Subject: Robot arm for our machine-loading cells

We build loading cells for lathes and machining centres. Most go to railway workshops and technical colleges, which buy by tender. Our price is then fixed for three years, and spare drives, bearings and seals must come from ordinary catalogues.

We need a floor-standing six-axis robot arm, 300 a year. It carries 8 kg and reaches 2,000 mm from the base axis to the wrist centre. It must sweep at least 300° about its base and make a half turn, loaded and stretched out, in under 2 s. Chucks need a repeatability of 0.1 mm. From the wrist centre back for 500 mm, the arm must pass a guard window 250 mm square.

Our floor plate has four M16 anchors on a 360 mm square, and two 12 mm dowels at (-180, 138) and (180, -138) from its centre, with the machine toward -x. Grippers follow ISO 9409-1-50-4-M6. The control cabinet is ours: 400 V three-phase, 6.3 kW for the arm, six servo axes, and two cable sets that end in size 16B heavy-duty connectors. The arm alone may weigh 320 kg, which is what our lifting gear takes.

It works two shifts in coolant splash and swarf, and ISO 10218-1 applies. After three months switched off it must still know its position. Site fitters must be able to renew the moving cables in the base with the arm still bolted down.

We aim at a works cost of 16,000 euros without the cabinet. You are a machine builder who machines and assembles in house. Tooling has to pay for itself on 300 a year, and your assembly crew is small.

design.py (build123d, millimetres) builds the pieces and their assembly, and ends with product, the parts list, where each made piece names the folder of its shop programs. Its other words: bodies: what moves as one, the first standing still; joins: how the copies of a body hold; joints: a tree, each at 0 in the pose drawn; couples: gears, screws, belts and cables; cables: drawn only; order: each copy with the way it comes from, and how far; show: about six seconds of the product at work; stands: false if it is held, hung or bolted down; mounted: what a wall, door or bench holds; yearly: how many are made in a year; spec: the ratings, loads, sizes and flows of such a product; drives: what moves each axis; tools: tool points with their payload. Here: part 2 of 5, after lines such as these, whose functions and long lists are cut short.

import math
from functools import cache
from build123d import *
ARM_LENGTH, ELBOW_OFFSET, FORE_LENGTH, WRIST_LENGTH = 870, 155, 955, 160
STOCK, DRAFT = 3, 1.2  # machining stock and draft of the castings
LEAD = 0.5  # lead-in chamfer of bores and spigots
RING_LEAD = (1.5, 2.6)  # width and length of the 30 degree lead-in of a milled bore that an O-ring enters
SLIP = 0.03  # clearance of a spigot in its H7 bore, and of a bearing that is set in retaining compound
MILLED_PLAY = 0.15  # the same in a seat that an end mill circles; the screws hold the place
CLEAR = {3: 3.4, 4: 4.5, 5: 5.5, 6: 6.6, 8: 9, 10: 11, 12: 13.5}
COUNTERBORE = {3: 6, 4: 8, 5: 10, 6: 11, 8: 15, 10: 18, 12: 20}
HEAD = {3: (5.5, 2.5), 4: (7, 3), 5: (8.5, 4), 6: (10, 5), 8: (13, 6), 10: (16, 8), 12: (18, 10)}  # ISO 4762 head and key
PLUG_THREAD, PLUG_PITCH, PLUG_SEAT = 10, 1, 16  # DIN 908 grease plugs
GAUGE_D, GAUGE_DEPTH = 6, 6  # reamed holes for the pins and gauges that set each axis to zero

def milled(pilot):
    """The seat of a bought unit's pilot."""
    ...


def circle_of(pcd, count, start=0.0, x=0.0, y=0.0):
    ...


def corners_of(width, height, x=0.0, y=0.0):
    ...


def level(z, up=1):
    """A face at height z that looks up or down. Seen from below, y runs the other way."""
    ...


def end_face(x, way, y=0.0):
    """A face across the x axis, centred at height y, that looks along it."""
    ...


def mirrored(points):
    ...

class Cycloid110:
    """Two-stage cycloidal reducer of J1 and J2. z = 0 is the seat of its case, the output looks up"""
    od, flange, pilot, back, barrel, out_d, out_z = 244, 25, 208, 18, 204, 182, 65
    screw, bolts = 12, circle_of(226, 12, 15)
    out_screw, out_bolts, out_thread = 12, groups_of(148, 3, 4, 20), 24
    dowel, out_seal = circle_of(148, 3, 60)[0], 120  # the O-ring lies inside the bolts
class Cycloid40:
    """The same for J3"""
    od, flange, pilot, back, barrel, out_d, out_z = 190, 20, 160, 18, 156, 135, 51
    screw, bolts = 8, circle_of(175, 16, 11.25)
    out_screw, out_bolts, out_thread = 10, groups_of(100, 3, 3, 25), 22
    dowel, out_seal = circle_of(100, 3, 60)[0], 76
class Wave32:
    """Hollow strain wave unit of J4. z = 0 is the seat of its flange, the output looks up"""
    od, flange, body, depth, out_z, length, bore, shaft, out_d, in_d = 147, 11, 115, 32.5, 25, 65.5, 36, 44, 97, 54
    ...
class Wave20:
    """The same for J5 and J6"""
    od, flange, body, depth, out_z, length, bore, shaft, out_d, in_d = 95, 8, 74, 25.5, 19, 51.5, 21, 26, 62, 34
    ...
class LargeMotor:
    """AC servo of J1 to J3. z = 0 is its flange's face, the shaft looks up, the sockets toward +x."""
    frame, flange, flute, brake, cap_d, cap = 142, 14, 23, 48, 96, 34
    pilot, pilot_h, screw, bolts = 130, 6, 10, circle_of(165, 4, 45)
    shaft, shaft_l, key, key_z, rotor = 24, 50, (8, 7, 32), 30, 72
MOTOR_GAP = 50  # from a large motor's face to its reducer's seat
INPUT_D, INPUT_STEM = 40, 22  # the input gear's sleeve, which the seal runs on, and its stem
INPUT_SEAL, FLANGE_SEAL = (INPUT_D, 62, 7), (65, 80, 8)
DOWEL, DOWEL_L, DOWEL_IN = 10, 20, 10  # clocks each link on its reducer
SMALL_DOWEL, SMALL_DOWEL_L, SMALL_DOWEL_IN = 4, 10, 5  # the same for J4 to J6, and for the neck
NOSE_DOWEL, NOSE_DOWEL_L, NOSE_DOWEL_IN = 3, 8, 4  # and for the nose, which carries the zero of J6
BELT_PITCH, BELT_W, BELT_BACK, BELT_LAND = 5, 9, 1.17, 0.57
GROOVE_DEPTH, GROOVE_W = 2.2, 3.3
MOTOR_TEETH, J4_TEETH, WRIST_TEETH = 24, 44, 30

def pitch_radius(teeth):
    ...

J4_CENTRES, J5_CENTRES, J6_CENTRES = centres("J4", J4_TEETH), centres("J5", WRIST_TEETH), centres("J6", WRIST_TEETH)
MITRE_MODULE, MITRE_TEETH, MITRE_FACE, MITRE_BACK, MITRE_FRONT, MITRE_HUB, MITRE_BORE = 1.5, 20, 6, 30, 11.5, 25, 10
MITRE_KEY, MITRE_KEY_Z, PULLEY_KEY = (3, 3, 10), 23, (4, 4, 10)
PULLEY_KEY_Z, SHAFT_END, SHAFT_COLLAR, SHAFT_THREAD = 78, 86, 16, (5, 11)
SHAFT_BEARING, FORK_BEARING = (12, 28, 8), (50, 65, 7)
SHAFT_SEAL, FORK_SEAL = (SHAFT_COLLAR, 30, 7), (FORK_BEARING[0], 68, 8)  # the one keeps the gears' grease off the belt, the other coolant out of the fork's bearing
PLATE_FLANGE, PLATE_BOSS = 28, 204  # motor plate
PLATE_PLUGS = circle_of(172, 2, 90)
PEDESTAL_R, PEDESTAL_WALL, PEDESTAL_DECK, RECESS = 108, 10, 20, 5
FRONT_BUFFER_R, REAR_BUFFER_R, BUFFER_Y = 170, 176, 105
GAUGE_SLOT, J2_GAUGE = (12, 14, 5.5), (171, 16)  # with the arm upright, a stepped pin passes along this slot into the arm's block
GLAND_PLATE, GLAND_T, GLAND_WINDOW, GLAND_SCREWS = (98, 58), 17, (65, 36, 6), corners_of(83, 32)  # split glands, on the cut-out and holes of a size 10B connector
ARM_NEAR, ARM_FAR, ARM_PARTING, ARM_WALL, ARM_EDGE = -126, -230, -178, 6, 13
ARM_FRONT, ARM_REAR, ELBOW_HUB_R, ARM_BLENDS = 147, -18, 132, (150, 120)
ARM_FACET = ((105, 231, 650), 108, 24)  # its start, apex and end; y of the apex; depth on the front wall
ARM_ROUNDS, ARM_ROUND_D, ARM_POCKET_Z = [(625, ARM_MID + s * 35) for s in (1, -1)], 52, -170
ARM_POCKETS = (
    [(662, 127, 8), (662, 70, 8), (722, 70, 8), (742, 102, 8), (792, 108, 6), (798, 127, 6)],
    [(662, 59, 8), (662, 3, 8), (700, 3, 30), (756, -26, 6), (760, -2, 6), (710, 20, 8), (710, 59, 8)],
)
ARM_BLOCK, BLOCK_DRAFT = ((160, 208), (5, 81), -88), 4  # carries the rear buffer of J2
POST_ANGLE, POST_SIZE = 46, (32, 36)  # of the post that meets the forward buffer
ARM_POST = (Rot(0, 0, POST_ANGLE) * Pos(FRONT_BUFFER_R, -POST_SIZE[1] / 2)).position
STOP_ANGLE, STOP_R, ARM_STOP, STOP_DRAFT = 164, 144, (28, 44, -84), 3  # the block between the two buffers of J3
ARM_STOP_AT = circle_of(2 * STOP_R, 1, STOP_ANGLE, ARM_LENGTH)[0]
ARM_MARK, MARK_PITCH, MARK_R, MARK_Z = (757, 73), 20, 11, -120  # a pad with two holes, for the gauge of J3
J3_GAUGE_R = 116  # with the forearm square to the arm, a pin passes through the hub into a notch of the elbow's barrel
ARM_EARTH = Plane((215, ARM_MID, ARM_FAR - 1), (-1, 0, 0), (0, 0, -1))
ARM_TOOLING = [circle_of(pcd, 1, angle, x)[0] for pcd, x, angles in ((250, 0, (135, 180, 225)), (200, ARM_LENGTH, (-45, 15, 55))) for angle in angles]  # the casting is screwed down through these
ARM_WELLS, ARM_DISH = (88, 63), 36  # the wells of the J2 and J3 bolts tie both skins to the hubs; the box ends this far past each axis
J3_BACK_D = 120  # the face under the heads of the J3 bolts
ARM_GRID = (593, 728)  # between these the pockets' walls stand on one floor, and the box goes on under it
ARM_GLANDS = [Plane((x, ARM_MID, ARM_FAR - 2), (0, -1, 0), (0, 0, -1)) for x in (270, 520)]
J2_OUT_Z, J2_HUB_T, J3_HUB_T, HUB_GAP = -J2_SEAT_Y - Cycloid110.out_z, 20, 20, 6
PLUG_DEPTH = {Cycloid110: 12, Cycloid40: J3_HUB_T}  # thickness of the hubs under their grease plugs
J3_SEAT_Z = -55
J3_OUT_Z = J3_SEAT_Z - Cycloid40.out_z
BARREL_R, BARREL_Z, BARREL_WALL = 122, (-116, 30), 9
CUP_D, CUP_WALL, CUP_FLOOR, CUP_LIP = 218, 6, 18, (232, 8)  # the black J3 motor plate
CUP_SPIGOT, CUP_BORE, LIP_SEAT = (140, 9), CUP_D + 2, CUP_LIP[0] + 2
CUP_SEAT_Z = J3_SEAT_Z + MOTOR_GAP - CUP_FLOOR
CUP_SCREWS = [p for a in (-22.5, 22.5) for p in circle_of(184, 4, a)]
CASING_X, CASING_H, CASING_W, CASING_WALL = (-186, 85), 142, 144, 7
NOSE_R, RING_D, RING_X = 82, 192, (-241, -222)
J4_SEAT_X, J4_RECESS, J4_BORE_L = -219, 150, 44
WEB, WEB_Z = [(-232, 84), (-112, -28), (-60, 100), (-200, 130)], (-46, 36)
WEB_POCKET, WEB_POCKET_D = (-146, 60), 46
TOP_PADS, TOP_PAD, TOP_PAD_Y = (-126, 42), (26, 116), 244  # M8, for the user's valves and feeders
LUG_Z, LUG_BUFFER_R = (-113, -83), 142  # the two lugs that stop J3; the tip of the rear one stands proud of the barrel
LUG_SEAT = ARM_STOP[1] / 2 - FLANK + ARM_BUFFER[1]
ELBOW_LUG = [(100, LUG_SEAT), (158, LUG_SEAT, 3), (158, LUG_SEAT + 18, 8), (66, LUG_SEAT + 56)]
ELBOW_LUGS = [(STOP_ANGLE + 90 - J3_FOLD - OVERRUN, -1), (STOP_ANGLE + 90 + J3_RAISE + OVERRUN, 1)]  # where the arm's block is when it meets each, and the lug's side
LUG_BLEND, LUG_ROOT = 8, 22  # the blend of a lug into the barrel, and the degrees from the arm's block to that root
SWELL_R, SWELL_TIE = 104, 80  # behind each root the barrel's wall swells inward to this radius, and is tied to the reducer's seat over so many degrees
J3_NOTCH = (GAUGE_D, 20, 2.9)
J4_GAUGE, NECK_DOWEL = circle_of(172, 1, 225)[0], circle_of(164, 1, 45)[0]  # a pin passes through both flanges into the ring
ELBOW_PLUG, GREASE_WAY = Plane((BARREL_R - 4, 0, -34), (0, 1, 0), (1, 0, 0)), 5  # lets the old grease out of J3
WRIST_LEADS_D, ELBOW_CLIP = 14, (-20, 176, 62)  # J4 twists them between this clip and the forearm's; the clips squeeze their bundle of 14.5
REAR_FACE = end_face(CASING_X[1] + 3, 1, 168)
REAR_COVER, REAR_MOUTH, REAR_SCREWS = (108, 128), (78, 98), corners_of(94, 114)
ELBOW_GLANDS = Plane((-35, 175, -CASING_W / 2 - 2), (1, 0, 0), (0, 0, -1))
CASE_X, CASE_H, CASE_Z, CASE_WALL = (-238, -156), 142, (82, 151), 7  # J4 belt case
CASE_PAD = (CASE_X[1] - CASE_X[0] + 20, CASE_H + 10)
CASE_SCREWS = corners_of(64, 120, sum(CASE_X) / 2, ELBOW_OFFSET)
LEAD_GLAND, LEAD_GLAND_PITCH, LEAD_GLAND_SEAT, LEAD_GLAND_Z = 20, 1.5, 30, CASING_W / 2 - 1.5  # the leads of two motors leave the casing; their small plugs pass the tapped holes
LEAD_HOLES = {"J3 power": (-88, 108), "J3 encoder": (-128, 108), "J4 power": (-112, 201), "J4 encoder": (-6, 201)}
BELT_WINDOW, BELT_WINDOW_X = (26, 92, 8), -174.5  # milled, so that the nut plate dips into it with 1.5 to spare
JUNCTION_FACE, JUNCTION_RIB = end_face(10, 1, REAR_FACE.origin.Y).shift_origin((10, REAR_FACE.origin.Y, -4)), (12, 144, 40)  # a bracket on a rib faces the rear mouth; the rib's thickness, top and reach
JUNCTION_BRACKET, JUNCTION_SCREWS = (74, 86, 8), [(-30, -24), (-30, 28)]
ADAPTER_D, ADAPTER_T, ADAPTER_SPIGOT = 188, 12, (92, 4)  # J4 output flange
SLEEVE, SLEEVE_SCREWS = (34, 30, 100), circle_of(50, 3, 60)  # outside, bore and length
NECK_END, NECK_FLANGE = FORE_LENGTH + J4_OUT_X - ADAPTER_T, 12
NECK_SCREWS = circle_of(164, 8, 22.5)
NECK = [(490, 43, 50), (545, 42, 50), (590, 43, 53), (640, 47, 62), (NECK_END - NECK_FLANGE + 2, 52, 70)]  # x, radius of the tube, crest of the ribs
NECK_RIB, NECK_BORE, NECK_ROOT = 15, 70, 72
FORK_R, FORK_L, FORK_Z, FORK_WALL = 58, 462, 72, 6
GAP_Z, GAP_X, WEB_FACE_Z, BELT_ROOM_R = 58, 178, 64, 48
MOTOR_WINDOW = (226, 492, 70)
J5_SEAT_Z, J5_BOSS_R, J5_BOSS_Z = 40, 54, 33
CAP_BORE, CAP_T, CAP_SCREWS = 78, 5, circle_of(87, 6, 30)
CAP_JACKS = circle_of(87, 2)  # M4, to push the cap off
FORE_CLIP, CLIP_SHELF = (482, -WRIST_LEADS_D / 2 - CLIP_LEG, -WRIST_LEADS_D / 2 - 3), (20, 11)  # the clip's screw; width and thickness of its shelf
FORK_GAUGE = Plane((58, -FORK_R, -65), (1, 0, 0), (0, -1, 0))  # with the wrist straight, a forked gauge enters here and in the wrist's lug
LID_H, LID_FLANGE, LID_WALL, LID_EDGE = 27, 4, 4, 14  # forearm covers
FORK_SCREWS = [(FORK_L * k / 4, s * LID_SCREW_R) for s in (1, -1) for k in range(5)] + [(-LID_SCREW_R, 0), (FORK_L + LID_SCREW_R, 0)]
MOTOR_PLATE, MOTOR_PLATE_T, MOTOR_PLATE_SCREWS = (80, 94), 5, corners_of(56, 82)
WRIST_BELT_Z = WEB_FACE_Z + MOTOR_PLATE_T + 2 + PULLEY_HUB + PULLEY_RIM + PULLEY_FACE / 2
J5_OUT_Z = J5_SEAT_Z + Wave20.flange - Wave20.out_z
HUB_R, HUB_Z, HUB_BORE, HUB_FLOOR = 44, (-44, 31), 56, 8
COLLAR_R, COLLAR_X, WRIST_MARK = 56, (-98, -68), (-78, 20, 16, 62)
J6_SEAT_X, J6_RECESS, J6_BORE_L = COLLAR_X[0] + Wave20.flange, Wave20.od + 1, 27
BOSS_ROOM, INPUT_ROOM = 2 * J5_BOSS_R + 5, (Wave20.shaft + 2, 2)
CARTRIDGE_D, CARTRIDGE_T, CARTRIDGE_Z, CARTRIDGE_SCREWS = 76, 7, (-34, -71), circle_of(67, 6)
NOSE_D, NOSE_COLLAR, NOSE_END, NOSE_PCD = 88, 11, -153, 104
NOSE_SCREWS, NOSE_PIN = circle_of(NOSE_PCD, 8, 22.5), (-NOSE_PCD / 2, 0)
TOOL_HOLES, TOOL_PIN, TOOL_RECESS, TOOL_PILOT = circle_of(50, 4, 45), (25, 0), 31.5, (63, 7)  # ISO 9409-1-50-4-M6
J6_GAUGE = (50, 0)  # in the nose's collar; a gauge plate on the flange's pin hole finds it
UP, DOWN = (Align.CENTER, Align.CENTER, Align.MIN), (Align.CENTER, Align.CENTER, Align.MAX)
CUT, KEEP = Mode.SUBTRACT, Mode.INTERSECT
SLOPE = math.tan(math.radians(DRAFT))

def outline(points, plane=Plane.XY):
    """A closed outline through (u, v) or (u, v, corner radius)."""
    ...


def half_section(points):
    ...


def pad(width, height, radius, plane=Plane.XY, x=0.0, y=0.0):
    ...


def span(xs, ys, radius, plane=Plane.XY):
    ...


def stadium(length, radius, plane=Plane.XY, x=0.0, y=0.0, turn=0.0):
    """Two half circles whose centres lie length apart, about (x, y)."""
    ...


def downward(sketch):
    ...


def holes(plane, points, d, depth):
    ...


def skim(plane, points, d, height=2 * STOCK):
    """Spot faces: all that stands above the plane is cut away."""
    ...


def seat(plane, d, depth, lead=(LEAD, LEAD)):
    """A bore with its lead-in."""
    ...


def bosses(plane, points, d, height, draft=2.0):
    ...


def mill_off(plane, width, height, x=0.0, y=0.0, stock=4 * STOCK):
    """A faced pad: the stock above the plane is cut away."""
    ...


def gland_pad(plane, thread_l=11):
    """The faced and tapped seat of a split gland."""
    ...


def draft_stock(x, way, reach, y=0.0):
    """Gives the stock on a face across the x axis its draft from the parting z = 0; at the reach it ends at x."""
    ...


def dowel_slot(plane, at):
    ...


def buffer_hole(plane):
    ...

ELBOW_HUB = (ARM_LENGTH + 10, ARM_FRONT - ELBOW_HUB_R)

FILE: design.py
def arm_outline(inset, z):
    with BuildSketch(level(z)) as arm:
        Circle(ARM_FRONT - inset)
        with Locations(ELBOW_HUB):
            Circle(ELBOW_HUB_R - inset)
        with Locations((0, ARM_REAR + inset)):
            Rectangle(ELBOW_HUB[0], ARM_FRONT - ARM_REAR - 2 * inset, align=Align.MIN)
        for x, blend in zip((ARM_FRONT, ARM_LENGTH - ELBOW_HUB_R), ARM_BLENDS):
            fillet(arm.vertices().sort_by_distance((x, ARM_REAR + inset, 0))[0], blend + inset)
    return arm.sketch


def arm_facet(inset=0.0):
    """The long bevel that eases the arm's front edge above the shoulder."""
    (start, apex, end), y, depth = ARM_FACET
    top, side = ARM_NEAR + 4 - inset, ARM_FRONT + 6 - inset
    with BuildPart() as wedge:
        sections = [(start, 8), (apex, ARM_FRONT - y + 12), (end, 18)]
        loft([outline([(side, top), (side - w, top), (side, top - w * depth / (ARM_FRONT - y))], Plane.YZ.offset(x)) for x, w in sections], ruled=True)
    return wedge.part


@cache
def arm_outside():
    with BuildPart() as arm:
        extrude(arm_outline(0, ARM_PARTING), ARM_NEAR - ARM_PARTING, taper=1.5)
        extrude(downward(arm_outline(0, ARM_PARTING)), ARM_PARTING - ARM_FAR, taper=1.5)
        fillet(arm.edges().group_by(Axis.Z)[-1], ARM_EDGE)
        fillet(arm.edges().group_by(Axis.Z)[0], 6)
        add(arm_facet(), mode=CUT)
        for pocket in ARM_POCKETS:
            extrude(downward(outline(pocket, level(ARM_NEAR))), ARM_NEAR - ARM_POCKET_Z, taper=2, mode=CUT)
        with Locations(level(ARM_NEAR)), Locations(*ARM_ROUNDS):
            Cone(ARM_ROUND_D / 2 - 2, ARM_ROUND_D / 2, ARM_NEAR - ARM_POCKET_Z, align=DOWN, mode=CUT)
        with BuildPart() as stops:
            extrude(span(*ARM_BLOCK[:2], 8, level(ARM_NEAR - 1)), ARM_BLOCK[2] - ARM_NEAR + 1, taper=BLOCK_DRAFT)
            extrude(pad(*ARM_STOP[:2], 6, Plane((*ARM_STOP_AT, ARM_NEAR - 1)).rotated((0, 0, STOP_ANGLE))), ARM_STOP[2] - ARM_NEAR + 1, taper=STOP_DRAFT)
            extrude(pad(*POST_SIZE, 6, Plane((ARM_POST.X, ARM_POST.Y, ARM_NEAR - 3)).rotated((0, 0, POST_ANGLE))), ARM_BLOCK[2] - ARM_NEAR + 3, taper=3)
            fillet([e for solid in stops.solids() for e in solid.edges().group_by(Axis.Z)[-1]], 3)
        bosses(ARM_EARTH.offset(-2), [(0, 0)], PLUG_SEAT - 2, 2 + STOCK)
        extrude(stadium(MARK_PITCH, MARK_R, level(ARM_NEAR - 1), *ARM_MARK, 90), MARK_Z - ARM_NEAR + 1, taper=2)
        bosses(level(ARM_NEAR - 1), [(ARM_LENGTH, 0)], Cycloid40.barrel - 2, J3_OUT_Z + RECESS + STOCK - ARM_NEAR + 1)
        with Locations(level(ARM_NEAR)):
            Cone(Cycloid110.barrel / 2 - 1, Cycloid110.barrel / 2, ARM_NEAR - J2_OUT_Z - RECESS - STOCK, align=DOWN, mode=CUT)
        for plane in ARM_GLANDS:
            extrude(pad(GLAND_PLATE[0] + 2, GLAND_PLATE[1] + 2, 8, plane.offset(-3)), 3 + STOCK, taper=5)
    return arm.part


def arm_dishes(grow):
    """The wells of both hubs' bolts, each open toward the arm's end."""
    with BuildSketch() as dishes:
        for x, way, well in zip((0, ARM_LENGTH), (-1, 1), ARM_WELLS):
            with Locations((x, 0)):
                Circle(well + grow)
            with Locations((x + way * (ARM_DISH - grow + ARM_FRONT), 0)):
                Rectangle(2 * ARM_FRONT, 4 * ARM_FRONT)
    return dishes.sketch


def arm_plan(z, grow, mode):
    """The inside of the arm, with only the dishes kept, or with them and their walls cut away."""
    with BuildSketch(level(z)) as plan:
        add(arm_outline(ARM_WALL + 1, 0))
        add(arm_dishes(grow), mode=mode)
        for x in (grow - ARM_DISH, ARM_LENGTH + ARM_DISH - grow):
            fillet(plan.vertices().filter_by_position(Axis.X, x - 0.1, x + 0.1), 10)
    return plan.sketch


@cache
def arm_rooms():
    """The box, which is closed from hub to hub, and the dishes behind both hubs"""
    near, far, out = ARM_NEAR - ARM_WALL, ARM_FAR + ARM_WALL, ARM_FAR - 2
    with BuildPart() as hub:
        z = J2_OUT_Z - J2_HUB_T - 2
        revolve(half_section([(0, z + 10), (48, z + 10, 4), (56, z, 4), (98, z, 6), (120, near + 1), (0, near + 1)]), Axis.Z)
    with BuildPart() as beam:
        extrude(arm_plan(far, ARM_WALL, CUT), near - far)
        fillet(beam.edges().filter_by(Plane.XY), 5)
        add([arm_facet(ARM_WALL - 1), hub.part], mode=CUT)
        holes(level(near), [(ARM_POST.X, ARM_POST.Y)], 56, 10)
        with BuildSketch(level(ARM_POCKET_Z - ARM_WALL)):
            add([outline([p[:2] for p in pocket]) for pocket in ARM_POCKETS])
            offset(amount=2 * ARM_WALL + 2)
            add(span(ARM_GRID, (-ARM_FRONT, ARM_FRONT), 1))
        extrude(amount=60, mode=CUT)
        for plane in ARM_GLANDS:
            extrude(pad(GLAND_PLATE[0] + 2, GLAND_PLATE[1] + 2, 8, plane.offset(-14)), 14, mode=CUT)
            extrude(pad(*GLAND_WINDOW, plane.offset(-20)), 20 + STOCK + 1)
    with BuildPart() as dishes:
        extrude(arm_plan(out, 0, KEEP), near - out)
        fillet(dishes.edges().group_by(Axis.Z)[-1], 5)
        add(hub.part, mode=CUT)
        with Locations(level(near)), Locations((ARM_LENGTH, 0)):
            Cylinder(J3_BACK_D / 2 - STOCK, J3_OUT_Z - J3_HUB_T - STOCK - near, align=UP)
    return beam.part, *dishes.solids().sort_by(Axis.X)


ARM_HUBS = [(reducer, Plane((x, 0, z + RECESS)), Plane((x, 0, z - thick), (1, 0, 0), (0, 0, -1)), thick)  # each with its face and its back
            for reducer, x, z, thick in ((Cycloid110, 0, J2_OUT_Z, J2_HUB_T), (Cycloid40, ARM_LENGTH, J3_OUT_Z, J3_HUB_T))]
J2_BACK_FACE, J3_BACK_FACE = (back for _, _, back, _ in ARM_HUBS)
ARM_MARK_HOLES = [(ARM_BLOCK[2], J2_GAUGE), *((MARK_Z, at) for at in circle_of(MARK_PITCH, 2, 90, *ARM_MARK))]
J3_GAUGE = (ARM_LENGTH + J3_GAUGE_R, 0)


def flank(foot, facing, draft, z):
    """At height z on the drafted flank of a block, whose foot lies here and looks toward this angle."""
    out, lean = Vector(1, 0, 0).rotate(Axis.Z, facing), math.tan(math.radians(draft))
    return Plane(Vector(foot[0], foot[1], z) - out * (z - ARM_NEAR + 1) * lean, out.cross(Vector(0, 0, 1)), out + (0, 0, lean))


REAR_BUFFER = flank((REAR_BUFFER_R, ARM_BLOCK[1][0]), -90, BLOCK_DRAFT, -BUFFER_Y)
RAISE_BUFFER = flank(circle_of(ARM_STOP[1], 1, STOP_ANGLE + 90, *ARM_STOP_AT)[0], STOP_ANGLE + 90, STOP_DRAFT, sum(LUG_Z) / 2 - 2)


def make_lower_arm():
    with BuildPart() as arm:
        add(arm_outside())
        for room in arm_rooms():
            add(room, mode=CUT)
        for reducer, face, back, thick in ARM_HUBS:
            skim(face, [(0, 0)], reducer.barrel + HUB_GAP, 20)
            seat(face, milled(reducer.out_d), RECESS)
            holes(face, mirrored([reducer.dowel]), DOWEL, RECESS + DOWEL_IN)
            skim(back, reducer.out_bolts, COUNTERBORE[reducer.out_screw])
            holes(back, reducer.out_bolts, CLEAR[reducer.out_screw], thick)
            skim(back.offset(PLUG_DEPTH[reducer] - thick), [(0, 0)], PLUG_SEAT)
            holes(back, [(0, 0)], PLUG_THREAD, thick)
        skim(J3_BACK_FACE, [(0, 0)], J3_BACK_D, 3 * STOCK)
        for z, at in ARM_MARK_HOLES:  # for the setting gauges; they end above the wall of the box
            holes(level(z), [at], 8, min(10, z - ARM_NEAR))
        holes(level(ARM_NEAR), ARM_TOOLING, CLEAR[6], 20)
        holes(level(ARM_NEAR), [J3_GAUGE], GAUGE_D, ARM_WALL + 1)
        for face in (REAR_BUFFER, RAISE_BUFFER):
            buffer_hole(face)
        skim(ARM_EARTH, [(0, 0)], PLUG_SEAT)
        holes(ARM_EARTH, [(0, 0)], 5, ARM_WALL + 2)
        for plane in ARM_GLANDS:
            gland_pad(plane)
    return arm.part


# ================================================================ elbow housing
J4_AXIS = Axis((0, ELBOW_OFFSET, 0), (1, 0, 0))
CORED_WINDOW, WINDOW_DEPTH = (BELT_WINDOW[0] - STOCK, BELT_WINDOW[1] - 2 * STOCK, BELT_WINDOW[2]), 26


def about_j4(points):
    """Half a section through the forearm's axis, from (x, radius)."""
    return outline(points, Plane((0, ELBOW_OFFSET, 0)))


def elbow_lug(angle, side):
    return outline([(u, side * v, *r) for u, v, *r in ELBOW_LUG], level(LUG_Z[0]).rotated((0, 0, angle)))


FOLD_LUG = level(sum(LUG_Z) / 2).rotated((0, 0, ELBOW_LUGS[0][0]))
FOLD_BUFFER = Plane(FOLD_LUG.from_local_coords((LUG_BUFFER_R, -LUG_SEAT, 0)), FOLD_LUG.x_dir, FOLD_LUG.y_dir)


@cache
def elbow_outside():
    far, near = BARREL_Z
    ys = (ELBOW_OFFSET - CASING_H / 2, ELBOW_OFFSET + CASING_H / 2 + 1)
    with BuildPart() as casing:
        extrude(span((CASING_X[0] - CASING_WALL - 1, CASING_X[1]), ys, 10), CASING_W / 2, taper=DRAFT)
        fillet(casing.edges().group_by(Axis.Z)[-1], 8)
        for x in TOP_PADS:
            extrude(span((x - TOP_PAD[0] / 2, x + TOP_PAD[0] / 2), (ys[1] - 10, TOP_PAD_Y + STOCK), 5), TOP_PAD[1] / 2, taper=DRAFT)
        y = REAR_FACE.origin.Y
        extrude(span((CASING_X[1] - 12, REAR_FACE.origin.X + STOCK + 1), (y - REAR_COVER[0] / 2 - 1, y + REAR_COVER[0] / 2 + 1), 3), REAR_COVER[1] / 2 + 1, taper=DRAFT)
        mirror(about=Plane.XY)
        extrude(span((CASE_X[0] - 1, CASE_X[1] + 2), (ELBOW_OFFSET - CASE_H / 2 - 1.5, ELBOW_OFFSET + CASE_H / 2 + 2.5), 9), CASE_Z[0] + STOCK + 0.5, taper=DRAFT)
        extrude(pad(GLAND_PLATE[0] + 2, GLAND_PLATE[1] + 2, 8, ELBOW_GLANDS.offset(-3)), 3 + STOCK, taper=5)
        with Locations(level(near + STOCK)):  # clear of the motor plate
            Cone(CUP_LIP[0] / 2 + 1, CUP_LIP[0] / 2 + 4, 70, align=UP, mode=CUT)
    with BuildPart() as web:
        extrude(outline(WEB), WEB_Z[1], taper=6)
        extrude(downward(outline(WEB)), -WEB_Z[0], taper=6)
        fillet(web.edges().group_by(Axis.Z)[0] + web.edges().group_by(Axis.Z)[-1], 16)
        Cylinder(BARREL_R - 3, 200, mode=CUT)
    with BuildPart() as elbow:
        revolve(half_section([(0, far), (BARREL_R + far * SLOPE, far, 4), (BARREL_R, 0), (BARREL_R - 1, near + STOCK), (0, near + STOCK)]), Axis.Z)
        front = RING_X[0] - STOCK
        revolve(about_j4([(front - 3, 0), (front - 3, RING_D / 2), (RING_X[1], RING_D / 2, 5), (RING_X[1] + 6, NOSE_R, 5), (-168, NOSE_R, 30), (-130, CASING_H / 2 - 6), (-130, 0)]), J4_AXIS)
        draft_stock(front + 0.5, -1, RING_D / 2 + 1, ELBOW_OFFSET)
        add([casing.part, web.part])
        split(bisect_by=level(CASE_Z[0] + STOCK + 0.5), keep=Keep.BOTTOM)
        for lug in ELBOW_LUGS:
            extrude(elbow_lug(*lug), LUG_Z[1] - LUG_Z[0])
            fillet(elbow.edges(Select.NEW).filter_by_position(Axis.Z, LUG_Z[0] + 1, LUG_Z[1] + 1), LUG_BLEND)
        for plane, depth in ((level(WEB_Z[1] + 30), 30 + WEB_Z[1] - 2), (level(WEB_Z[0] - 10, -1), 6 - WEB_Z[0])):
            with Locations(plane), Locations(WEB_POCKET if plane.z_dir.Z > 0 else mirrored([WEB_POCKET])[0]):
                Cone(WEB_POCKET_D / 2 - 2, WEB_POCKET_D / 2 + 1, depth, align=DOWN, mode=CUT)
    return elbow.part


@cache
def elbow_rooms():
    """The casing with the seat of the J4 reducer, and the barrel with that of J3"""
    high, wide = CASING_H / 2 - CASING_WALL - 1, CASING_W / 2 - CASING_WALL
    with BuildPart() as casing:
        extrude(span((CASING_X[0], CASING_X[1] - 12), (ELBOW_OFFSET - high, ELBOW_OFFSET + high), 10), wide, both=True)
        fillet(casing.edges().filter_by(Plane.XY), 9)
        Cylinder(BARREL_R + 5, 200, mode=CUT)
        front, body, room = RING_X[0] - STOCK - 5, Wave32.body / 2 - STOCK, Wave32.od / 2 - 1
        revolve(about_j4([(front, 0), (front, room), (J4_SEAT_X - STOCK, room), (J4_SEAT_X - STOCK, body), (CASING_X[0] + 10, body), (CASING_X[0] + 10, 0)]), J4_AXIS)
        extrude(pad(GLAND_PLATE[0] + 2, GLAND_PLATE[1] + 2, 8, ELBOW_GLANDS.offset(-16)), 16, mode=CUT)
        extrude(pad(*GLAND_WINDOW, ELBOW_GLANDS.offset(-20)), 20 + STOCK + 1)
        holes(level(wide), [ELBOW_CLIP[:2]], 16, wide - ELBOW_CLIP[2])
        holes(level(wide), LEAD_HOLES.values(), LEAD_GLAND_SEAT, 3)
        x, (thick, top, reach) = JUNCTION_FACE.origin.X, JUNCTION_RIB
        extrude(span((x - thick, x), (BARREL_R, top), 3), reach, both=True, mode=CUT)
        extrude(pad(*REAR_MOUTH, 10, REAR_FACE.offset(-24)), 24 + 2 * STOCK)
        extrude(pad(*CORED_WINDOW, level(wide - 12), BELT_WINDOW_X - STOCK / 2, ELBOW_OFFSET), CASE_Z[0] + STOCK + 13 - wide)
    far, near = BARREL_Z
    with BuildPart() as barrel:
        bore, wall, cup = CUP_SPIGOT[0] / 2 - STOCK, BARREL_R - BARREL_WALL - 2, CUP_D / 2 + 1 - STOCK
        pilot, step = Cycloid40.pilot / 2 - STOCK, J3_SEAT_Z + Cycloid40.back + 2 - STOCK
        revolve(half_section([(0, far - 2), (wall, far - 2), (wall, J3_SEAT_Z + 14, 4), (100, J3_SEAT_Z + 14, 3), (98, J3_SEAT_Z - STOCK), (pilot, J3_SEAT_Z - STOCK), (pilot, step), (bore, step),
                              (bore, CUP_SEAT_Z + STOCK), (cup, CUP_SEAT_Z + STOCK), (cup, near + STOCK + 1), (0, near + STOCK + 1)]), Axis.Z)
        for angle, side in ELBOW_LUGS:
            root = angle + side * LUG_ROOT
            with BuildSketch(level(far).rotated((0, 0, root))):
                Circle(wall + 1)
                with Locations((SWELL_R - BARREL_R, 0)):
                    Circle(BARREL_R, mode=CUT)
            extrude(amount=step - far, mode=CUT)
            tie = half_section([(Cycloid40.od / 2, J3_SEAT_Z - STOCK), (wall, J3_SEAT_Z - STOCK), (wall, step), (Cycloid40.od / 2, step)])
            revolve(Rot(0, 0, root - SWELL_TIE / 2) * tie, Axis.Z, SWELL_TIE, mode=CUT)
    return casing.part, barrel.part


J4_RING, J4_SEAT = end_face(RING_X[0], -1, ELBOW_OFFSET), end_face(J4_SEAT_X, -1, ELBOW_OFFSET)
TOP_FACE = Plane((0, TOP_PAD_Y, 0), (1, 0, 0), (0, 1, 0))
TOP_HOLES = [(x, s * 44) for x in TOP_PADS for s in (1, -1)]

def make_elbow_housing():
    with BuildPart() as elbow:
        add(elbow_outside())
        for room in elbow_rooms():
            add(room, mode=CUT)
        skim(level(BARREL_Z[1]), [(0, 0)], LIP_SEAT)
        holes(level(BARREL_Z[1]), [(0, 0)], CUP_BORE, BARREL_Z[1] - CUP_SEAT_Z)
        seat(level(CUP_SEAT_Z), CUP_SPIGOT[0], CUP_SEAT_Z - J3_SEAT_Z, RING_LEAD)
        holes(level(CUP_SEAT_Z), CUP_SCREWS, 8, 16)
        skim(level(J3_SEAT_Z, -1), [(0, 0)], Cycloid40.od + 14)
        seat(level(J3_SEAT_Z, -1), Cycloid40.pilot, Cycloid40.back + 2, RING_LEAD)  # finished together with the motor plate's pilot, so that the input gear runs true
        holes(level(J3_SEAT_Z, -1), Cycloid40.bolts, Cycloid40.screw, 18)
        skim(J4_RING, [(0, 0)], RING_D + 10, 10)
        holes(J4_RING, [(0, 0)], J4_RECESS, J4_SEAT_X - RING_X[0])
        seat(J4_SEAT, milled(Wave32.body), J4_BORE_L)
        holes(J4_SEAT, Wave32.bolts, Wave32.screw, 11)
        holes(J4_RING, [J4_GAUGE], GAUGE_D, GAUGE_DEPTH)
        extrude(pad(*J3_NOTCH, level(BARREL_Z[0]), 0, J3_GAUGE_R), GAUGE_DEPTH, mode=CUT)
        buffer_hole(FOLD_BUFFER)
        with Locations((sum(CASE_X) / 2, ELBOW_OFFSET, CASE_Z[0])):
            Box(*CASE_PAD, 20, align=UP, mode=CUT)
        holes(level(CASE_Z[0]), CASE_SCREWS, 5, 13)
        extrude(pad(*BELT_WINDOW, level(CASE_Z[0]), BELT_WINDOW_X, ELBOW_OFFSET), -WINDOW_DEPTH, mode=CUT)
        skim(level(LEAD_GLAND_Z), LEAD_HOLES.values(), LEAD_GLAND_SEAT)
        holes(level(LEAD_GLAND_Z), LEAD_HOLES.values(), LEAD_GLAND, 16)
        holes(JUNCTION_FACE, JUNCTION_SCREWS, 5, JUNCTION_RIB[0])
        holes(level(CASING_W / 2), [ELBOW_CLIP[:2]], 6, CASING_W / 2 - ELBOW_CLIP[2])
        skim(ELBOW_PLUG, [(0, 0)], PLUG_SEAT)
        holes(ELBOW_PLUG, [(0, 0)], PLUG_THREAD, 9)
        holes(ELBOW_PLUG, [(0, 0)], GREASE_WAY, ELBOW_PLUG.origin.X - CUP_SPIGOT[0] / 2 + 1)
        for x in TOP_PADS:
            mill_off(TOP_FACE, TOP_PAD[0] + 10, TOP_PAD[1] + 10, x)
        holes(TOP_FACE, TOP_HOLES, 8, 14)
        mill_off(REAR_FACE, REAR_COVER[0] + 10, REAR_COVER[1] + 10)
        holes(REAR_FACE, REAR_SCREWS, 5, 11)
        gland_pad(ELBOW_GLANDS)
    return elbow.part


# ================================================================ forearm
def fork_outline(radius, z):
    return stadium(FORK_L, radius, level(z), FORK_L / 2)


def neck_section(x, tube, crest):
    """The neck's tube with its four ribs."""
    with BuildSketch(Plane.YZ.offset(x)) as section:
        Circle(tube)
        for turn in (0, 90):
            Polygon(*[(u * a, v * b) for a, b, flip in ((1, 1, 1), (-1, 1, -1), (-1, -1, 1), (1, -1, -1)) for u, v in [(crest, NECK_RIB / 2 - 2), (tube - 8, NECK_RIB / 2 + 4)][::flip]], align=None, rotation=turn)
        fillet([v for v in section.vertices() if math.hypot(v.X, v.Y) > tube + 1], 3)
        fillet([v for v in section.vertices() if abs(math.hypot(v.X, v.Y) - tube) < 0.01 and min(abs(v.X), abs(v.Y)) > 1], 8)
    return section.sketch


@cache
def forearm_outside():
    face = NECK_END - NECK_FLANGE
    with BuildPart() as flange:
        with Locations(end_face(face - 2 * STOCK, 1)):
            Cylinder(ADAPTER_D / 2 + 2, NECK_FLANGE + 4 * STOCK, align=UP)
        for x, way in ((face - 1.5, -1), (NECK_END + STOCK - 0.5, 1)):
            draft_stock(x, way, ADAPTER_D / 2 + 3)
    with BuildPart() as forearm:
        extrude(fork_outline(FORK_R + FORK_Z * SLOPE, 0), FORK_Z + STOCK, taper=DRAFT)
        extrude(downward(fork_outline(BELT_ROOM_R - 2, FORK_Z + STOCK)), FORK_Z - WEB_FACE_Z + 1, taper=5, mode=CUT)
        mirror(about=Plane.XY)
        loft([neck_section(*row) for row in NECK])
        add(flange.part)
    return forearm.part


@cache
def forearm_rooms():
    """The gap of the fork, and the motor room with the neck's bore."""
    with BuildPart() as gap:
        extrude(span((-FORK_R - 30, GAP_X), (-GAP_Z, GAP_Z), 14, Plane.XZ), FORK_R + 10, both=True)
        with Locations(level(J5_BOSS_Z)):
            Cone(J5_BOSS_R - 1, J5_BOSS_R, GAP_Z + 1 - J5_BOSS_Z, align=UP, mode=CUT)
        with Locations(level(J5_SEAT_Z + STOCK)):
            Cylinder(BELT_ROOM_R - STOCK, 30, align=UP)
        Cylinder(Wave20.body / 2 - STOCK, 2 * (WEB_FACE_Z + STOCK))
    with BuildPart() as room:
        extrude(fork_outline(FORK_R - FORK_WALL, 0), GAP_Z - 2, both=True)
        extrude(span((-FORK_L, GAP_X + FORK_WALL + 1), (-100, 100), 1), 100, both=True, mode=CUT)
        fillet(room.edges(), 5)
        extrude(span(MOTOR_WINDOW[:2], (-MOTOR_WINDOW[2] / 2, MOTOR_WINDOW[2] / 2), 16), WEB_FACE_Z + STOCK, both=True)
        with Locations(end_face(FORK_L, 1)):
            Cylinder(NECK_BORE / 2, NECK_END + 2 * STOCK + 1 - FORK_L, align=UP)
        (x, y, z), (width, thick) = FORE_CLIP, CLIP_SHELF
        extrude(span((x - width / 2, x + width / 2), (-FORK_R - 10, y + 8), 6, level(z)), -thick, mode=CUT)
    return gap.part, room.part


NECK_FACE = end_face(NECK_END, 1)
PLATE_HOLES = {side: [(x + u, v) for u, v in MOTOR_PLATE_SCREWS] for side, x in ((1, J5_CENTRES), (-1, J6_CENTRES))}


def make_forearm():
    with BuildPart() as forearm:
        add(forearm_outside())
        for room in forearm_rooms():
            add(room, mode=CUT)
        for side in (1, -1):
            rim, web = level(side * FORK_Z, side), level(side * WEB_FACE_Z, side)
            mill_off(rim, FORK_L + 2 * FORK_R + 10, 2 * FORK_R + 10, FORK_L / 2)
            extrude(stadium(FORK_L, BELT_ROOM_R, web, FORK_L / 2), 20, mode=CUT)
            holes(rim, FORK_SCREWS, 4, 9)
            holes(web, PLATE_HOLES[side], 4, 9)
        holes(level(WEB_FACE_Z), [(0, 0)], 2 * BELT_ROOM_R, WEB_FACE_Z - J5_SEAT_Z)
        seat(level(J5_SEAT_Z), milled(Wave20.body), J5_SEAT_Z - J5_BOSS_Z)
        holes(level(J5_SEAT_Z), Wave20.bolts, Wave20.screw, J5_SEAT_Z - J5_BOSS_Z)
        seat(level(-WEB_FACE_Z, -1), CAP_BORE, WEB_FACE_Z - GAP_Z)
        holes(level(-WEB_FACE_Z, -1), CAP_SCREWS, 4, WEB_FACE_Z - GAP_Z)
        skim(NECK_FACE, [(0, 0)], ADAPTER_D + 10, 10)
        face = NECK_END - NECK_FLANGE
        revolve(outline([(face - 5, NECK_ROOT), (face, NECK_ROOT), (face, ADAPTER_D / 2), (NECK_END + 1, ADAPTER_D / 2), (NECK_END + 1, ADAPTER_D), (face - 5, ADAPTER_D)]), Axis.X, mode=CUT)
        seat(NECK_FACE, ADAPTER_SPIGOT[0], ADAPTER_SPIGOT[1] + 1)
        holes(NECK_FACE, NECK_SCREWS, CLEAR[6], NECK_FLANGE)
        holes(NECK_FACE, mirrored([NECK_DOWEL]), SMALL_DOWEL + 0.02, SMALL_DOWEL_L - SMALL_DOWEL_IN + 0.5)
        holes(NECK_FACE, mirrored([J4_GAUGE]), GAUGE_D, NECK_FLANGE)
        holes(FORK_GAUGE.offset(1), [(0, 0)], GAUGE_D, GAUGE_DEPTH)
        holes(level(FORE_CLIP[2]), [FORE_CLIP[:2]], 6, CLIP_SHELF[1])
    return forearm.part


LID_FOOT, LID_SKIM = BELT_ROOM_R + 1.5, 0.5  # of the cover's dome; the cutter that faces the flange takes this off it, and leaves no ledge


@cache
def cover_outside():
    with BuildPart() as cover:
        extrude(fork_outline(LID_FOOT, 0), LID_H, taper=3)
        fillet(cover.edges().group_by(Axis.Z)[-1], LID_EDGE)
        extrude(fork_outline(FORK_R + 2, 0), LID_FLANGE + 2, taper=3)
        extrude(downward(fork_outline(FORK_R + 2, 0)), 2, taper=3)
    return cover.part


@cache
def cover_room():
    with BuildPart() as room:
        extrude(fork_outline(LID_FOOT - LID_WALL, -3), LID_H + 3 - LID_WALL, taper=3)
        fillet(room.edges().group_by(Axis.Z)[-1], LID_EDGE - LID_WALL)
    return room.part


@cache
def make_forearm_cover():
    with BuildPart() as cover:
        add(cover_outside())
        add(cover_room(), mode=CUT)
        mill_off(level(0, -1), 2 * FORK_L, 4 * FORK_R, FORK_L / 2)
        for z, inside in ((0, FORK_R), (LID_FLANGE, LID_FOOT - LID_SKIM)):
            with BuildSketch(level(z)):
                add(fork_outline(FORK_R + STOCK, 0))
                add(fork_outline(inside, 0), mode=CUT)
            extrude(amount=LID_H, mode=CUT)
        holes(level(LID_FLANGE), FORK_SCREWS, CLEAR[4], LID_FLANGE)
    return cover.part


# ================================================================ wrist body
@cache
def wrist_outside():
    far, near = HUB_Z
    with BuildPart() as wrist:
        revolve(half_section([(0, far - STOCK), (HUB_R - 1.5, far - STOCK), (HUB_R, 0), (HUB_R - 1, near + STOCK), (0, near + STOCK)]), Axis.Z)
        front = COLLAR_X[0] - STOCK
        revolve(outline([(-10, 0), (-10, HUB_R - 4), (-52, HUB_R - 1, 10), (COLLAR_X[1], COLLAR_R, 3), (front - 2, COLLAR_R), (front - 2, 0)]), Axis.X)
        draft_stock(front, -1, COLLAR_R + 1)
        x, length, width, reach = WRIST_MARK
        zero_mark = span((x - length / 2, x + length / 2), (-reach, 10 - COLLAR_R), 3)
        extrude(zero_mark, width / 2, taper=4)
        extrude(downward(zero_mark), width / 2, taper=4)
    return wrist.part


@cache
def wrist_room():
    """The chamber of the mitre gears"""
    with BuildPart() as room:
        with Locations(level(HUB_Z[0] - STOCK - 1)):
            Cylinder(HUB_BORE / 2 - STOCK, J5_OUT_Z - HUB_FLOOR - HUB_Z[0] + 1, align=UP)
        front, bore, step = COLLAR_X[0] - STOCK - 3, Wave20.body / 2 - STOCK, J6_SEAT_X + J6_BORE_L - STOCK
        revolve(outline([(-10, 0), (-10, 19), (step, 24), (step, bore), (front, bore), (front, 0)]), Axis.X)
    return room.part


COLLAR_FACE, J6_SEAT = end_face(COLLAR_X[0], -1), end_face(J6_SEAT_X, -1)
WRIST_PLUGS = [end_face(HUB_R - 2, 1), Plane((0, HUB_R - 2, 0), (1, 0, 0), (0, 1, 0))]  # the grease goes in at one, and the air out at the other
WRIST_GAUGE = Plane((WRIST_MARK[0], -WRIST_MARK[3], 0), (1, 0, 0), (0, -1, 0))


def make_wrist_body():
    far, near = level(HUB_Z[0], -1), level(HUB_Z[1])
    with BuildPart() as wrist:
        add(wrist_outside())
        add(wrist_room(), mode=CUT)
        skim(near, [(0, 0)], BOSS_ROOM, 30)
        seat(near, Wave20.out_d, HUB_Z[1] - J5_OUT_Z)
        holes(level(J5_OUT_Z), [(0, 0)], *INPUT_ROOM)
        holes(level(J5_OUT_Z), Wave20.out_bolts, CLEAR[4], HUB_FLOOR + 1)
        skim(far, [(0, 0)], 2 * HUB_R + 2)
        seat(far, HUB_BORE, J5_OUT_Z - HUB_FLOOR - HUB_Z[0])
        holes(far, CARTRIDGE_SCREWS, 4, 9)
        skim(COLLAR_FACE, [(0, 0)], 2 * COLLAR_R + 10, 10)
        holes(COLLAR_FACE, [(0, 0)], J6_RECESS, Wave20.flange)
        holes(COLLAR_FACE, NOSE_SCREWS, 3, 8)
        holes(COLLAR_FACE, [NOSE_PIN], NOSE_DOWEL, NOSE_DOWEL_IN)
        seat(J6_SEAT, Wave20.body, J6_BORE_L)
        holes(J6_SEAT, Wave20.bolts, Wave20.screw, 8)
        dowel_slot(level(J5_OUT_Z), Wave20.dowel)
        holes(WRIST_GAUGE, [(0, 0)], GAUGE_D, GAUGE_DEPTH)
        for plug in WRIST_PLUGS:
            skim(plug, [(0, 0)], PLUG_SEAT)
            holes(plug, [(0, 0)], PLUG_THREAD, 18)
    return wrist.part


# ================================================================ turned pieces: outside and bore as (radius, z), from the back to the front
def turned(outside, bore):
    return half_section([*outside, *bore[::-1]])


def rise(r, z, way=1):
    """The lead-in at the start (1) or the end (-1) of a diameter."""
    return [(r - LEAD, z), (r, z + way * LEAD)][::way]


def mouth(r, z, way=1):
    """The same for a bore."""
    return [(r + LEAD, z), (r, z + way * LEAD)][::way]


def taper(r, z, side=1):
    """The long lead-in at the end of a diameter (1) that enters a lip seal, or of a bore (-1) that an O-ring enters."""
    return [(r, z - 2.5), (r - 0.9 * side, z)]


def spigot(d, play=SLIP):
    return (d - play) / 2


def motor_seat(end):
    """Pilot of a large motor, seat of the input gear's seal, and the way for its sleeve"""
    floor = LargeMotor.pilot_h + 1 - MOTOR_GAP
    step = floor + INPUT_SEAL[2] + 0.5
    return [*mouth(LargeMotor.pilot / 2, -MOTOR_GAP), (LargeMotor.pilot / 2, floor), *mouth(INPUT_SEAL[1] / 2, floor), (INPUT_SEAL[1] / 2, step), (INPUT_D / 2 + 4, step), (INPUT_D / 2 + 4, end)]


PLATE_ROOM = -Cycloid110.back - 2
SEAL_Z = LargeMotor.pilot_h + 1.5 - MOTOR_GAP
MOTOR_PLATE_SHAPE = (
    [*rise(spigot(PLATE_BOSS, MILLED_PLAY), -MOTOR_GAP), (spigot(PLATE_BOSS, MILLED_PLAY), -PLATE_FLANGE), *rise(Cycloid110.od / 2, -PLATE_FLANGE), *rise(Cycloid110.od / 2, 0, -1)],
    [*motor_seat(PLATE_ROOM), (Cycloid110.pilot / 2, PLATE_ROOM), *taper(Cycloid110.pilot / 2, 0, -1)],
)


@cache
def make_motor_plate():
    """Carries the motor of J1 or J2 on its reducer."""
    with BuildPart() as plate:
        revolve(turned(*MOTOR_PLATE_SHAPE), Axis.Z)
        holes(level(0), Cycloid110.bolts, CLEAR[Cycloid110.screw], PLATE_FLANGE)
        holes(level(-MOTOR_GAP, -1), LargeMotor.bolts, LargeMotor.screw, 19)
        holes(level(-MOTOR_GAP, -1), PLATE_PLUGS, PLUG_THREAD, MOTOR_GAP + PLATE_ROOM)
    return plate.part


CUP_TOP, CUP_UNDER = J3_SEAT_Z - BARREL_Z[1] - 1 - CUP_LIP[1], CUP_FLOOR - MOTOR_GAP
CUP_GROOVE = (CUP_UNDER + 3, 3.7, 2.4)  # start, width and depth, for a cord of 3
CUP_SHAPE = (
    [*rise(CUP_LIP[0] / 2, CUP_TOP), (CUP_LIP[0] / 2, CUP_TOP + CUP_LIP[1]), (CUP_D / 2, CUP_TOP + CUP_LIP[1]), *rise(CUP_D / 2, CUP_UNDER, -1),
     (spigot(CUP_SPIGOT[0]), CUP_UNDER), *rise(spigot(CUP_SPIGOT[0]), CUP_UNDER + CUP_SPIGOT[1], -1)],
    [(CUP_D / 2 - CUP_WALL + 3, CUP_TOP), (CUP_D / 2 - CUP_WALL, CUP_TOP + 3), (CUP_D / 2 - CUP_WALL, -MOTOR_GAP), *motor_seat(CUP_UNDER + CUP_SPIGOT[1])],
)


def make_elbow_motor_plate():
    z, width, depth = CUP_GROOVE
    with BuildPart() as cup:
        revolve(turned(*CUP_SHAPE), Axis.Z)
        revolve(half_section(corners_of(2 * depth, width, CUP_SPIGOT[0] / 2, z + width / 2)), Axis.Z, mode=CUT)
        holes(level(-MOTOR_GAP, -1), LargeMotor.bolts, LargeMotor.screw, CUP_FLOOR)
        holes(level(-MOTOR_GAP, -1), CUP_SCREWS, CLEAR[8], CUP_FLOOR)
    return cup.part


ADAPTER_TOP = ADAPTER_T + ADAPTER_SPIGOT[1]
ADAPTER_SHAPE = (
    [*rise(ADAPTER_D / 2, -2), *rise(ADAPTER_D / 2, ADAPTER_T, -1), (spigot(ADAPTER_SPIGOT[0], MILLED_PLAY), ADAPTER_T), *rise(spigot(ADAPTER_SPIGOT[0], MILLED_PLAY), ADAPTER_TOP, -1)],
    [*mouth(Wave32.out_d / 2, -2), (Wave32.out_d / 2, 0), (Wave32.shaft / 2 + 1, 0), (Wave32.shaft / 2 + 1, 2), (SLEEVE[0] / 2, 2), *mouth(SLEEVE[0] / 2, ADAPTER_TOP, -1)],
)
OUTPUT_GRIP = 9  # under the heads of the screws on a strain wave unit's output


def make_roll_flange():
    """Joins the forearm to the output of J4."""
    with BuildPart() as flange:
        revolve(turned(*ADAPTER_SHAPE), Axis.Z)
        holes(level(ADAPTER_TOP), Wave32.out_bolts, COUNTERBORE[5], ADAPTER_TOP - OUTPUT_GRIP)
        holes(level(ADAPTER_TOP), Wave32.out_bolts, CLEAR[5], ADAPTER_TOP)
        holes(level(ADAPTER_TOP), SLEEVE_SCREWS, 3, 8)
        holes(level(ADAPTER_T), NECK_SCREWS, 6, ADAPTER_T + 2)
        holes(level(ADAPTER_T), [NECK_DOWEL], SMALL_DOWEL, SMALL_DOWEL_IN)
        holes(level(ADAPTER_T), [J4_GAUGE], GAUGE_D, ADAPTER_T + 2)
        dowel_slot(level(0, -1), Wave32.dowel)
    return flange.part


SLEEVE_RIM = (58, 4)
SLEEVE_SHAPE = (
    [*rise(SLEEVE[0] / 2 - 0.1, -SLEEVE[2]), (SLEEVE[0] / 2 - 0.1, 0), (SLEEVE_RIM[0] / 2, 0), *rise(SLEEVE_RIM[0] / 2, SLEEVE_RIM[1], -1)],
    [*mouth(SLEEVE[1] / 2, -SLEEVE[2]), (SLEEVE[1] / 2, SLEEVE_RIM[1] - 2), (SLEEVE[1] / 2 + 2, SLEEVE_RIM[1])],
)


def make_cable_sleeve():
    """Keeps the wrist's leads off the spinning bore of J4"""
    with BuildPart() as sleeve:
        revolve(turned(*SLEEVE_SHAPE), Axis.Z)
        holes(level(SLEEVE_RIM[1]), SLEEVE_SCREWS, CLEAR[3], SLEEVE_RIM[1])
    return sleeve.part


TEETH_Z, PULLEY_WEB = (-1, 11), 6  # of a driven pulley, from the face that it is screwed to


def tip_radius(teeth):
    return pitch_radius(teeth) - BELT_LAND


def grooves(teeth, z):
    with BuildSketch(level(z)) as slots:
        with PolarLocations(tip_radius(teeth) + 2 - GROOVE_DEPTH + GROOVE_W / 2, teeth):
            SlotCenterToCenter(4, GROOVE_W)
    return slots.sketch


def pulley_shape(teeth, unit):
    tip, (low, high), heads = tip_radius(teeth), TEETH_Z, math.hypot(*unit.in_bolts[0]) + HEAD[unit.in_screw][0] / 2 + 0.75
    return ([(tip + 2.5, low - 1.5), (tip + 2.5, low), (tip, low), *rise(tip, high, -1)],
            [*mouth(unit.in_d / 2, low - 1.5), (unit.in_d / 2, 0), (unit.bore / 2, 0), (unit.bore / 2, PULLEY_WEB), (heads, PULLEY_WEB), *mouth(heads, high, -1)])


def driven_pulley(teeth, unit):
    with BuildPart() as pulley:
        revolve(turned(*pulley_shape(teeth, unit)), Axis.Z)
        extrude(grooves(teeth, TEETH_Z[0]), 20, mode=CUT)
        holes(level(PULLEY_WEB), unit.in_bolts, CLEAR[unit.in_screw], PULLEY_WEB)
    return pulley.part


def make_j4_pulley():
    return driven_pulley(J4_TEETH, Wave32)


def make_j5_pulley():
    return driven_pulley(WRIST_TEETH, Wave20)


# The pieces of the J6 train measure z from the wrist centre
J6_TEETH_Z = tuple(z + WRIST_BELT_Z - sum(TEETH_Z) / 2 for z in TEETH_Z)
SHAFT_R, BEARING_Z, WASHER_Z = SHAFT_BEARING[0] / 2, (SHAFT_SEAL[2] + 1 - CARTRIDGE_Z[0], -CARTRIDGE_Z[1] - SHAFT_BEARING[2]), SHAFT_END + 0.5
J6_PULLEY_SHAPE = (
    [(SHAFT_COLLAR / 2 + 0.5, -CARTRIDGE_Z[1]), (SHAFT_COLLAR / 2 + 0.5, 1 - CARTRIDGE_Z[1]), (13, 1 - CARTRIDGE_Z[1]), (13, J6_TEETH_Z[0] - 1.5),
     (tip_radius(WRIST_TEETH) + 2.5, J6_TEETH_Z[0] - 1.5), (tip_radius(WRIST_TEETH) + 2.5, J6_TEETH_Z[0]), (tip_radius(WRIST_TEETH), J6_TEETH_Z[0]), *rise(tip_radius(WRIST_TEETH), J6_TEETH_Z[1], -1)],
    [(SHAFT_R, -CARTRIDGE_Z[1]), (SHAFT_R, WASHER_Z), (10, WASHER_Z), *mouth(10, J6_TEETH_Z[1], -1)],
)


def key_depth(key):
    """How deep a DIN 6885 key lies in its shaft."""
    return {3: 1.8, 4: 2.5, 5: 3, 8: 4}[key[0]]


def keyway_top(d, key):
    return d / 2 - key_depth(key) + key[1] + 0.2


def keyway(d, key, z0, z1):
    extrude(outline(corners_of(keyway_top(d, key), key[0], keyway_top(d, key) / 2), level(z0)), z1 - z0, mode=CUT)


def key_plane(d, key, z):
    return Plane((d / 2 - key_depth(key), 0, z), (0, 0, 1), (1, 0, 0))


def keyseat(d, key, z):
    extrude(stadium(key[2] - key[0], key[0] / 2, key_plane(d, key, z)), key[1], mode=CUT)


def make_j6_pulley():
    with BuildPart() as pulley:
        revolve(turned(*J6_PULLEY_SHAPE), Axis.Z)
        extrude(grooves(WRIST_TEETH, J6_TEETH_Z[0]), 20, mode=CUT)
        keyway(2 * SHAFT_R, PULLEY_KEY, -CARTRIDGE_Z[1], WASHER_Z)
    return pulley.part


GEAR_SEAT = [*rise(MITRE_BORE / 2 - 0.01, MITRE_FRONT + 0.5), (MITRE_BORE / 2 - 0.01, MITRE_BACK)]
JOURNAL_D = SHAFT_BEARING[0] + 0.008  # ground to k5


def cross_shaft_shape(stock=0.0):
    """The stock is ground off the journal, and off the collar that the seal runs on."""
    journal, collar = JOURNAL_D + stock, SHAFT_COLLAR + stock
    return ([*GEAR_SEAT, (SHAFT_COLLAR / 2 - 0.7, MITRE_BACK), (collar / 2, MITRE_BACK + 2 + 5 * stock), (collar / 2, BEARING_Z[0]), (journal / 2, BEARING_Z[0]), (journal / 2, -CARTRIDGE_Z[1] - 0.5), (SHAFT_R - 0.01, -CARTRIDGE_Z[1]), *rise(SHAFT_R - 0.01, SHAFT_END, -1)],
            [(0, MITRE_FRONT + 0.5), (0, SHAFT_END)])


def make_cross_shaft():
    """Takes the drive of J6 in along the axis of J5."""
    with BuildPart() as shaft:
        revolve(turned(*cross_shaft_shape()), Axis.Z)
        keyseat(MITRE_BORE, MITRE_KEY, MITRE_KEY_Z)
        keyseat(2 * SHAFT_R, PULLEY_KEY, PULLEY_KEY_Z)
        holes(level(SHAFT_END), [(0, 0)], *SHAFT_THREAD)
    return shaft.part


STUB_FACE = -J6_SEAT_X + Wave20.in_z
STUB_SHAPE = (
    [*GEAR_SEAT, (SHAFT_COLLAR / 2, MITRE_BACK), (SHAFT_COLLAR / 2, STUB_FACE - PULLEY_WEB), *rise(20, STUB_FACE - PULLEY_WEB), *rise(20, STUB_FACE + 2.5, -1)],
    [(0, MITRE_FRONT + 0.5), (0, STUB_FACE), (Wave20.in_d / 2, STUB_FACE), *mouth(Wave20.in_d / 2, STUB_FACE + 2.5, -1)],
)


def make_stub_shaft():
    """Carries the second mitre gear on the input of the J6 reducer."""
    with BuildPart() as shaft:
        revolve(turned(*STUB_SHAPE), Axis.Z)
        keyseat(MITRE_BORE, MITRE_KEY, MITRE_KEY_Z)
        holes(level(STUB_FACE), Wave20.in_bolts, CLEAR[3], PULLEY_WEB)
    return shaft.part


SPACER_Z = (BEARING_Z[0] + SHAFT_BEARING[2], BEARING_Z[1])
SPACER_SHAPE = ([(SHAFT_COLLAR / 2, z) for z in SPACER_Z], [(SHAFT_R + 0.1, z) for z in SPACER_Z])


def make_bearing_spacer():
    with BuildPart() as spacer:
        revolve(turned(*SPACER_SHAPE), Axis.Z)
    return spacer.part


FORK_BEARING_Z, CARTRIDGE_FACE = WEB_FACE_Z, CARTRIDGE_T - HUB_Z[0]
FORK_SEAL_Z, FORK_BEARING_END = FORK_BEARING_Z - FORK_SEAL[2], FORK_BEARING_Z + FORK_BEARING[2]
TRUNNION_END = FORK_BEARING_END + 2.5
SHAFT_SEAT_R, FORK_SEAT_R = (SHAFT_BEARING[1] + SLIP) / 2, (FORK_BEARING[1] + SLIP) / 2
CARTRIDGE_SHAPE = (
    [*rise(spigot(HUB_BORE), -CARTRIDGE_Z[0]), (spigot(HUB_BORE), -HUB_Z[0]), *rise(CARTRIDGE_D / 2, -HUB_Z[0]), *rise(CARTRIDGE_D / 2, CARTRIDGE_FACE, -1),
     (spigot(FORK_BEARING[0]), CARTRIDGE_FACE), *taper(spigot(FORK_BEARING[0]), TRUNNION_END)],
    [*mouth(SHAFT_SEAL[1] / 2, -CARTRIDGE_Z[0]), (SHAFT_SEAL[1] / 2, BEARING_Z[0] - 0.5), *mouth(SHAFT_SEAT_R, BEARING_Z[0] - 0.5), (SHAFT_SEAT_R, SPACER_Z[0]),
     (12, SPACER_Z[0]), (12, SPACER_Z[1]), (SHAFT_SEAT_R, SPACER_Z[1]), *mouth(SHAFT_SEAT_R, TRUNNION_END, -1)],
)


def make_bearing_cartridge():
    """The wrist's far trunnion, which also houses the cross shaft. It slides in the fork's bearing: the J5 reducer alone locates the wrist between the cheeks."""
    with BuildPart() as cartridge:
        revolve(turned(*CARTRIDGE_SHAPE), Axis.Z)
        holes(level(CARTRIDGE_FACE), CARTRIDGE_SCREWS, CLEAR[4], CARTRIDGE_T)
    return cartridge.part


CAP_END = FORK_BEARING_END + 3
CAP_SHAPE = (
    [*rise(spigot(CAP_BORE, MILLED_PLAY), FORK_SEAL_Z), (spigot(CAP_BORE, MILLED_PLAY), WEB_FACE_Z), (BELT_ROOM_R - 0.5, WEB_FACE_Z), (BELT_ROOM_R - 0.5, WEB_FACE_Z + CAP_T),
     (CAP_BORE / 2 - 1, WEB_FACE_Z + CAP_T), *rise(CAP_BORE / 2 - 1, CAP_END, -1)],
    [*mouth(FORK_SEAL[1] / 2, FORK_SEAL_Z), (FORK_SEAL[1] / 2, FORK_BEARING_Z), *mouth(FORK_SEAT_R, FORK_BEARING_Z), (FORK_SEAT_R, FORK_BEARING_END), (30, FORK_BEARING_END), (30, CAP_END)],
)


def make_bearing_cap():
    with BuildPart() as cap:
        revolve(turned(*CAP_SHAPE), Axis.Z)
        holes(level(WEB_FACE_Z + CAP_T), CAP_SCREWS, CLEAR[4], CAP_T)
        holes(level(WEB_FACE_Z + CAP_T), CAP_JACKS, 4, CAP_T)
    return cap.part


NOSE_L = COLLAR_X[0] - NOSE_END
NOSE_SEAL_Z = NOSE_L - FLANGE_SEAL[2] - 0.5
NOSE_SHAPE = (
    [*rise(COLLAR_R, 0), *rise(COLLAR_R, NOSE_COLLAR, -1), (NOSE_D / 2, NOSE_COLLAR), *rise(NOSE_D / 2, NOSE_L, -1)],
    [(Wave20.od / 2 - 1, 0), (Wave20.od / 2 - 1, 5), *mouth(Wave20.body / 2, 5), (Wave20.body / 2, NOSE_SEAL_Z), (FLANGE_SEAL[1] / 2, NOSE_SEAL_Z), *mouth(FLANGE_SEAL[1] / 2, NOSE_L, -1)],
)


def make_wrist_nose():
    with BuildPart() as nose:
        revolve(turned(*NOSE_SHAPE), Axis.Z)
        holes(level(NOSE_COLLAR), NOSE_SCREWS, CLEAR[3], NOSE_COLLAR)
        holes(level(NOSE_COLLAR), [J6_GAUGE], GAUGE_D, GAUGE_DEPTH - 2)
        holes(level(0, -1), [NOSE_PIN], NOSE_DOWEL + 0.02, NOSE_DOWEL_L - NOSE_DOWEL_IN + 0.5)
    return nose.part


TOOL_L, TOOL_R, TOOL_CB = WRIST_LENGTH + J6_SEAT_X - Wave20.out_z, FLANGE_SEAL[0] / 2, 7.5
TOOL_SHAPE = (
    [*rise(34, -2), *rise(34, 6, -1), (TOOL_R, 6), (TOOL_R, TOOL_L - TOOL_PILOT[1] - 3), (spigot(TOOL_PILOT[0]), TOOL_L - TOOL_PILOT[1]), *rise(spigot(TOOL_PILOT[0]), TOOL_L, -1)],
    [*mouth(Wave20.out_d / 2, -2), (Wave20.out_d / 2, 0), (14, 0), (14, 28), (0, 28), (0, TOOL_L - 6), (TOOL_RECESS / 2, TOOL_L - 6), *mouth(TOOL_RECESS / 2, TOOL_L, -1)],
)


def make_tool_flange():
    """ISO 9409-1-50-4-M6: a tool centres on the 63 h8 pilot or in the 31.5 H7 recess."""
    with BuildPart() as flange:
        revolve(turned(*TOOL_SHAPE), Axis.Z)
        holes(level(TOOL_L), Wave20.out_bolts, TOOL_CB, TOOL_L - OUTPUT_GRIP)
        holes(level(TOOL_L), Wave20.out_bolts, CLEAR[4], TOOL_L)
        holes(level(TOOL_L), TOOL_HOLES, 6, 10)
        holes(level(TOOL_L), [TOOL_PIN], 6, 8)
        dowel_slot(level(0, -1), Wave20.dowel)
    return flange.part


# ================================================================ milled pieces
CASE_SIZE, CASE_MID = (CASE_X[1] - CASE_X[0], CASE_H, 3), (sum(CASE_X) / 2, ELBOW_OFFSET)
CASE_REAR = Plane((CASE_X[1], ELBOW_OFFSET, J4_CENTRES), (0, 0, 1), (1, 0, 0))
